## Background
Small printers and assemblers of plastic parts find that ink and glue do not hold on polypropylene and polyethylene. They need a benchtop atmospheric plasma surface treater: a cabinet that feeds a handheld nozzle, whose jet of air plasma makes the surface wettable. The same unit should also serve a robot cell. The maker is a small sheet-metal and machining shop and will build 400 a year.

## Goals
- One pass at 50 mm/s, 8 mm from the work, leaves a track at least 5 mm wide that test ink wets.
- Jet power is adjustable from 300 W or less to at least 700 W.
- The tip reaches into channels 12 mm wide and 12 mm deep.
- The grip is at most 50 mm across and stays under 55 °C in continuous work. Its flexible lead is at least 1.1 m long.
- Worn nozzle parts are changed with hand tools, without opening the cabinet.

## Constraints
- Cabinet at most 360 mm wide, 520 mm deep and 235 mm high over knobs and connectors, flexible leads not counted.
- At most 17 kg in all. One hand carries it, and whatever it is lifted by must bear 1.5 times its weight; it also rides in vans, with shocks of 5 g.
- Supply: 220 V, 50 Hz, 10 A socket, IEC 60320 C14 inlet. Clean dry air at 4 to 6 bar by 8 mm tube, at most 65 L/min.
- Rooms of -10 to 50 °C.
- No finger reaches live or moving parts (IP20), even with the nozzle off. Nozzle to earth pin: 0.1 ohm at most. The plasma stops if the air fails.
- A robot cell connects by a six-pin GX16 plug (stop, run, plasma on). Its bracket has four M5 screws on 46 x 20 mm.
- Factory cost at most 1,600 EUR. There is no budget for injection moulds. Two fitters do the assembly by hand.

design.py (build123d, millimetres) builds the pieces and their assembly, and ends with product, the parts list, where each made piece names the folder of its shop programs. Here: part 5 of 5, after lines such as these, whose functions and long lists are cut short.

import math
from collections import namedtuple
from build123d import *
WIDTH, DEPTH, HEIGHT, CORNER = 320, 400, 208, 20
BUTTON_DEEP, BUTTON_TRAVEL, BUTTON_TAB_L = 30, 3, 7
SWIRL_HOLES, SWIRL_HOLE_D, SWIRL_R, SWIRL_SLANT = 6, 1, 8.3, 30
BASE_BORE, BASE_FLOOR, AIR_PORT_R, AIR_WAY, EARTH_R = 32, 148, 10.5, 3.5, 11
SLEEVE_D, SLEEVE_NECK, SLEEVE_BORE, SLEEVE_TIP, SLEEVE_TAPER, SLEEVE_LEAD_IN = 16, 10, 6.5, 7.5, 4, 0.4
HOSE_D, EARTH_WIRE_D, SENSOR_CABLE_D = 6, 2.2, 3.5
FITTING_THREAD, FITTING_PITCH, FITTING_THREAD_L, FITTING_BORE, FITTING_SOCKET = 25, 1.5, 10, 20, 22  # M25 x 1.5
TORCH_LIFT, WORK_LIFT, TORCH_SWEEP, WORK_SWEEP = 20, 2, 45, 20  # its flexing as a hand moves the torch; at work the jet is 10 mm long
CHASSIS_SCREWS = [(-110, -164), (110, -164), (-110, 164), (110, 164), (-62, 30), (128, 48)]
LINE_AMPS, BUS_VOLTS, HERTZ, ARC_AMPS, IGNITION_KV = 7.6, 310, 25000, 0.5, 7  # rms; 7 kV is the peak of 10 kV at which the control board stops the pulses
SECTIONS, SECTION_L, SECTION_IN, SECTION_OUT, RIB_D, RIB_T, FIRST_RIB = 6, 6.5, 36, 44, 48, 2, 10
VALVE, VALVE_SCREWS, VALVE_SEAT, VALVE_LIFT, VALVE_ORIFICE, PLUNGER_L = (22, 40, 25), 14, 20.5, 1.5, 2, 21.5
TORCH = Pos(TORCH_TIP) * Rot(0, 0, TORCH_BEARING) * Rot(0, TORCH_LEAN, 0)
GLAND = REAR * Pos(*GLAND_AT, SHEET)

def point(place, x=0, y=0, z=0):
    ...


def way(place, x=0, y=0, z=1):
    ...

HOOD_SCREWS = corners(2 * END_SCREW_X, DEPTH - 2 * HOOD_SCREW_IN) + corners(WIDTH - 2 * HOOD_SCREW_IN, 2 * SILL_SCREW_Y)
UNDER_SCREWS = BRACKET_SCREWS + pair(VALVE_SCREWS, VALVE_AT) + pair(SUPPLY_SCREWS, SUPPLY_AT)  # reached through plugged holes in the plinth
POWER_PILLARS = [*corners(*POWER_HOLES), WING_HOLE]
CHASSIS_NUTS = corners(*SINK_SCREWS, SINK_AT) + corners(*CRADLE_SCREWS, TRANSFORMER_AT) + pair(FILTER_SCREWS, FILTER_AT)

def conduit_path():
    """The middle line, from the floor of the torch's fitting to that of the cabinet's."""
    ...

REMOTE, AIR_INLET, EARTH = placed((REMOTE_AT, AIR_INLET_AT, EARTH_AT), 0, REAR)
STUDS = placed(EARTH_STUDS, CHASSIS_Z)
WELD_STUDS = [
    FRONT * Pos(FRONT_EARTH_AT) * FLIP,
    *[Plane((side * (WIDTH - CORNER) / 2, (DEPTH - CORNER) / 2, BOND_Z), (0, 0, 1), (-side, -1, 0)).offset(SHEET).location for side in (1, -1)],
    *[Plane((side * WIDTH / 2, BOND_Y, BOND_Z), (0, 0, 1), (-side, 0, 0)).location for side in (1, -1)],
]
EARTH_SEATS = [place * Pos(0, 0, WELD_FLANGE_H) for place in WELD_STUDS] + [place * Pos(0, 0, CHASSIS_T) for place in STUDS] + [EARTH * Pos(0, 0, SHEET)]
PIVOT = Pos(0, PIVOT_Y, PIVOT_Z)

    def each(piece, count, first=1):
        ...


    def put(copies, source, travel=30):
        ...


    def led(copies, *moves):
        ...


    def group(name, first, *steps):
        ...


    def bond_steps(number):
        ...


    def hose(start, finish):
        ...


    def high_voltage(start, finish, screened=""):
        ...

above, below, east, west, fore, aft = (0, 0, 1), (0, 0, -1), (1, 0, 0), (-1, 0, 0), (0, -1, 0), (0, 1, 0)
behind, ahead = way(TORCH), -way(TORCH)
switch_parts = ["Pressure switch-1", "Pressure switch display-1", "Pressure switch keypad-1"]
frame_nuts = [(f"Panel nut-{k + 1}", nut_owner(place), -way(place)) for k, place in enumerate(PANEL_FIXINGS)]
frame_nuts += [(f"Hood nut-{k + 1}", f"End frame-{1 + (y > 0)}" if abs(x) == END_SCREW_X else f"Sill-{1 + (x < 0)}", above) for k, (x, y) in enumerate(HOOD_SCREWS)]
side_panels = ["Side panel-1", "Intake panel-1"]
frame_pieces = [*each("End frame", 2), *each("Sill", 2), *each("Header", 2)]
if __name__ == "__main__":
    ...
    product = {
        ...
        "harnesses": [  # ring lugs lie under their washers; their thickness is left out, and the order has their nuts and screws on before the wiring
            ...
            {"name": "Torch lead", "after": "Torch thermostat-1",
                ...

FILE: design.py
             "runs": [["valve out", 140, point(GLAND, 14, -2, -36), "gland"], ["post", 90, point(GLAND, 0, -16, -56), "screen"], ["screen stud", 120, (-46, 124, 70), (-50, 150, 110), "screen"],
                      ["screen", 10, "gland"], *[[stud, 115, point(GLAND, 14, -20, -24), "gland"] for stud in ("return stud", "earth stud")],
                      ["plug", 115, point(GLAND, 18, -10, -44), "gland"], ["gland", 40, "conduit in"], {"via": ["conduit in", 0, *conduit_path().positions([k / 40 for k in range(38, 1, -1)]), "conduit out"], "in": "Conduit-1"},
                      ["conduit out", 61, "air anchor", 22.6, "air"], ["conduit out", 60, "electrode anchor", 57.3, point(TORCH, z=BASE_FLOOR + 2 * SLEEVE_TAPER), "electrode"],
                      *[["conduit out", 62, f"{name} anchor", length, name] for name, length in (("return", 43), ("body", 43), ("heat", 20.6))]],
             "wires": [["RETURN", "return stud.1", "return.1", "0.75 mm2 silicone black", ARC_AMPS], ["PE", "earth stud.1", "body.1", "0.75 mm2 silicone green-yellow"],
                       ["PE", "screen stud.1", "screen.2", "0.75 mm2 silicone green-yellow"]],
             "cables": [hose("valve out", "air"), high_voltage("post", "screen"), high_voltage("screen", "electrode", "screened "),
                        {"kind": "2x0.14 silicone cable", "d": SENSOR_CABLE_D, "from": "plug", "to": "heat", "cores": [["SINK_COOL", "1", "1", "white", 0.05], ["COOL", "2", "2", "brown", 0.05]]}]},
        ],
        "order": [  # a weldment is powder coated after its last weld, before any washer or nut goes on
            {"put": ["Plinth-1"]},
            put(each("Chassis standoff", len(CHASSIS_SCREWS)), below),
            *[step for k in (1, 2) for step in (group(f"rail {k}", f"Foot rail-{k}", put(each("Foot nut", 2, 2 * k - 1), above)), put(f"@rail {k}", below))],
            *[put([f"Rubber foot-{k}", f"Foot washer-{k}"], below) for k in range(1, 5)],
            put(each("Foot screw", 4), below),

            group("primary", "Primary bobbin-1", {"put": ["Primary winding-1"], "in_place": "wound"}),
            group("secondary", "Secondary bobbin-1",
                  {"put": [*each("Secondary winding", SECTIONS), "Sense winding-1"], "in_place": "wound"},
                  put("Potting cup-1", below, 90),
                  {"put": ["Potting-1"], "in_place": "poured"}),
            group("clamp", "Clamp bar-1", put("Core cushion-1", below)),
            group("transformer", "Cradle-1",
                  put(each("Tie rod", 2), above),
                  put("Ferrite core-1", above, 150),
                  put("@primary", above, 150),
                  put("@secondary", above, 150),
                  put("Ferrite core-2", above, 100),
                  put("Core strip-1", above),
                  put("@clamp", above),
                  put(each("Tie rod washer", 2), above),
                  put(each("Tie rod nut", 2), above)),
            group("choke", "Choke core-1", {"put": ["Choke winding-1"], "in_place": "wound"}),
            group("inverter", "Heat sink-1",
                  put(each("Board pillar", len(POWER_PILLARS)), above),
                  put(each("IGBT pad", 4), above),
                  put([*each("IGBT", 4), "Bridge rectifier-1"], above),
                  put(each("Semiconductor washer", 5), above),
                  put(each("Semiconductor screw", 5), above),
                  put("Thermostat-1", aft),
                  put(each("Thermostat screw", 2), aft),
                  put("Power board-1", above),
                  put(each("Board screw", len(POWER_PILLARS)), above, 60)),
            group("fan wall", "Fan bracket-1",
                  put(each("Fan nut", 4), west),
                  led(each("Bracket nut", 3), (0, 0, 5), (50, 0, 0)),
                  put(["Fan frame-1", "Fan rotor-1", "Fan leads-1"], east, 50),
                  *[led(each("Fan screw", 4)[k::2], (10.4, 0, 0), (0, side * 12, 0), (40, 0, 0)) for k, side in enumerate((-1, 1))]),  # into the open corners
            {"group": "valve", "steps": [{"put": ["Valve body-1", "Valve coil-1", "Valve plunger-1"]}, put("Air elbow-3", fore), put("Air tee-1", aft)]},
            group("chassis", "Chassis-1",
                  put([*each("Chassis nut", len(CHASSIS_NUTS)), "Choke nut-1", "Post stud-1", *each("Board standoff", 4), *each("Earth stud", len(STUDS))], below),
                  put(each("Earth washer", len(STUDS), len(WELD_STUDS) + 1), above),
                  put(each("Earth nut", len(STUDS), len(WELD_STUDS) + 1), above),
                  put("@valve", above),
                  put(["Power supply-1", "Terminal post-1", "Control board-1", "Choke disc-1"], above, 130),
                  put([*each("Valve screw", 2), *each("Supply screw", 2)], below),
                  put("Post washer-1", above),
                  put(["Post screw-1", *each("Board screw", 4, len(POWER_PILLARS) + 1)], above),
                  put("@transformer", above, 130),
                  put(each("Cradle screw", 4), above),
                  put("@choke", above, 150),
                  put("Choke spacer-1", above, 120),
                  put("Choke disc-2", above, 120),
                  put(["Choke washer-1", "Tie mount-1"], above),
                  put("Choke screw-1", above, 60),
                  put("Transformer shield-1", above, 150),
                  put(["Mains filter-1", "Mains filter carrier-1", *each("Mains filter line", 2)], above, 150),
                  put(each("Filter screw", 2), above, 150),
                  put("@inverter", above, 150),
                  put(each("Sink screw", 4), above, 160),
                  put("@fan wall", west, 60),
                  put(each("Bracket screw", 3), below)),
            put("@chassis", above),
            put(each("Chassis screw", len(CHASSIS_SCREWS)), above),
            put(each("Hole plug", len(UNDER_SCREWS)), below, 20),

            *[group(piece.lower(), piece, *[put(nut, source, 8) for nut, owner, source in frame_nuts if owner == piece]) for piece in frame_pieces],
            group("folding handle", "Handle pan-1",
                  put(each("Bumper", 2), above),
                  put("Handle bail-1", above),
                  put("Handle pin-1", east),
                  put("Handle pin-2", west)),
            group("roof", "Roof-1", put(each("Roof rib", 2), below)),
            group("hood", "@end frame-1",
                  *[put(f"@{piece.lower()}", aft) for piece in frame_pieces[:0:-1]],
                  put("@roof", above),
                  *bond_steps(2),
                  *bond_steps(3),
                  put("@folding handle", below, 190),
                  put("Handle bezel-1", above),
                  put(each("Handle screw", 4), above),
                  put(each("Handle nut", 4), below)),
            put("@hood", above, 180),
            put(each("Hood screw", len(HOOD_SCREWS)), below, 20),
            led("Intake collar-1", (-3, 0, 0), (0, 0, 11), (-60, 0, 0)),  # through the left window

            group("front", "Front panel-1",
                  *bond_steps(1),
                  put(["Regulator-1"], aft),
                  put("Regulator nut-1", fore),
                  put("Regulator knob-1", fore),
                  put("Air elbow-1", west),
                  put("Air elbow-2", east),
                  put(["Start button-1", "Start button cap-1"], fore, 50),
                  put(["Power button-1", "Power button lens-1", "Power button cap-1"], fore, 50),
                  put(each("Button nut", 2), aft, 50),
                  put(["Potentiometer-1", "Potentiometer shaft-1"], aft),
                  put("Potentiometer nut-1", fore),
                  put(["Power knob-1", "Power knob cap-1"], fore),
                  put("Knob set screw-1", below, 15),
                  put(["Power meter-1", "Power meter display-1", "Power meter key-1"], fore, 50),
                  put(switch_parts, fore, 50),
                  put("Pressure switch clip-1", aft, 50),
                  put(each("Tie mount", 2, 2), aft, 80),
                  put("Air connector-1", aft)),
            put("@front", fore, 100),
            put(each("Panel screw", 8), fore),

            group("rear", "Rear panel-1",
                  put(["Bonding screw-1", "Remote socket-1", "Air inlet-1"], fore),
                  put([*each("Bulkhead nut", 2), f"Earth washer-{len(EARTH_SEATS)}", "Mains inlet-1", "Conduit fitting-1"], aft, 50),
                  put([*each("Inlet screw", 2), f"Earth nut-{len(EARTH_SEATS)}"], aft),
                  put([*each("Inlet nut", 2), "Fitting nut-1", "Inlet fitting-1"], fore),
                  put(["Rear fan frame-1", "Rear fan rotor-1", "Rear fan leads-1"], fore, 50),
                  put("Fan guard-1", aft, 50),
                  put(each("Guard screw", 4), aft, 50),
                  *[led(each("Guard nut", 4)[k::2], (0, -10, 0), (side * 12, 0, 0), (0, -30, 0)) for k, side in enumerate((1, -1))]),
            put("@rear", aft, 60),
            put(each("Panel screw", 8, 9), aft),
            put(["Remote plug-1", "Remote plug ring-1"], aft, 50),

            *[group(name, side_panels[k],
                    put(each("Screen stud", 4, 4 * k + 1), inside),
                    *bond_steps(4 + k),
                    put(each("Screen spacer", 4, 4 * k + 1), inside),
                    put(f"Screen gasket-{k + 1}", inside),
                    put(f"Dust screen-{k + 1}", inside),
                    put(f"Screen frame-{k + 1}", inside),
                    put(each("Screen nut", 4, 4 * k + 1), inside)) for k, (name, inside) in enumerate((("right", west), ("left", east)))],
            put("@right", east),
            put(each("Panel screw", 8, 17), east),

            group("electrode", "Swirl ring-1",
                  put("Contact block-1", behind),
                  put("Electrode washer-1", ahead),
                  put("Electrode holder-1", ahead, 40),
                  put("Electrode-1", ahead),
                  put("Contact screw-1", way(TORCH, 1, 0, 0)),
                  put("Insulating sleeve-1", behind),
                  put("Sleeve seal-1", behind)),
            group("cap", "Rear cap-1", put("Conduit fitting-2", behind)),
            group("torch", "Torch base-1",
                  put([*each("Torch earth washer", 2), "Torch air fitting-1"], behind, 60),
                  put(each("Torch earth screw", 2), behind, 60),
                  put("Torch thermostat-1", behind, 60),
                  put("Seat seal-1", ahead),
                  put("Insulator seat-1", ahead),
                  put("Swirl ring seal-1", ahead),
                  put("@electrode", ahead, 60),
                  put("Ceramic liner-1", ahead, 40),
                  put("Discharge tube-1", ahead, 70),
                  put("Nozzle-1", ahead),
                  put("Barrel-1", ahead, 130),
                  put("Mounting block-1", way(TORCH, 1, 0, 0)),
                  put(each("Saddle screw", 2), way(TORCH, 1, 0, 0)),
                  *[put(copy, behind) for copy in ("Anchor plate-1", "Anchor rubber-1", "Anchor follower-1", "@cap", "Conduit-1")]),
            led("@torch", (0, FITTING_SOCKET + 3, 0), (0, 0, HEIGHT + 20)),
            led("Lead grip-1", (0, -30, 0), (-WIDTH / 2, 0, 0)),
            led("Post boot-1", (0, 0, 30), (-WIDTH * 0.6, 0, 0)),

            put("@left", west),
            put(each("Panel screw", 8, 25), west),
        ],
        "show": [
            {"move": {"power button": BUTTON_TRAVEL}, "seconds": 0.3},
            {"light": True, "seconds": 0.2},
            {"move": {"torch lift": 3 * WORK_LIFT, "air knob": 360, "front fan": 720, "rear fan": 720}, "seconds": 1},
            {"move": {"start button": BUTTON_TRAVEL, "air valve": VALVE_LIFT, "front fan": 1080, "rear fan": 1080}, "seconds": 0.4},
            {"move": {"torch lift": WORK_LIFT, "torch sweep": -WORK_SWEEP, "power knob": 120, "front fan": 1800, "rear fan": 1800}, "seconds": 1},
            {"move": {"torch sweep": WORK_SWEEP, "front fan": 2880, "rear fan": 2880}, "seconds": 1.2},
            {"move": {"torch sweep": -WORK_SWEEP, "front fan": 3960, "rear fan": 3960}, "seconds": 1.2},
            {"move": {"start button": 0, "air valve": 0, "power knob": 0, "torch sweep": 0, "torch lift": 0, "front fan": 4680, "rear fan": 4680}, "seconds": 1},
        ],
        "spec": {
            "grams": 15000,
            "volts": 220,
            "watts": 1000,
            "bar": 6,
            "ip": 20,
            "range_c": [-10, 50],
            "meets": ["air", "O2 plasma"],  # the plasma is of air
            "wetted": ["Nozzle-1", "Discharge tube-1", "Ceramic liner-1", "Swirl ring-1", "Electrode-1"],
            "hot": {"Nozzle-1": 750},  # its tip, after a long run at full power; its root 480
            "mates": [["Mains inlet-1", "IEC C14"], ["Air inlet-1", "push-in 8"], ["Mounting block-1", "M5"], ["Remote socket-1", "M16x1"]],
            "loads": [{"on": "Handle bail-1", "newtons": 150, "way": above, "at": point(PIVOT)}],  # the hand pulls on the raised grip, straight over the pivot
            "flows": [{"of": "air", "bar": 6, "in": point(AIR_INLET, z=15), "out": point(TORCH, z=3), "open": {"air valve": VALVE_LIFT}, "shut": {"air valve": 0}, "bore": SWIRL_HOLE_D}],  # 6 bar as far as the regulator, 2 at most behind it
        },
    }
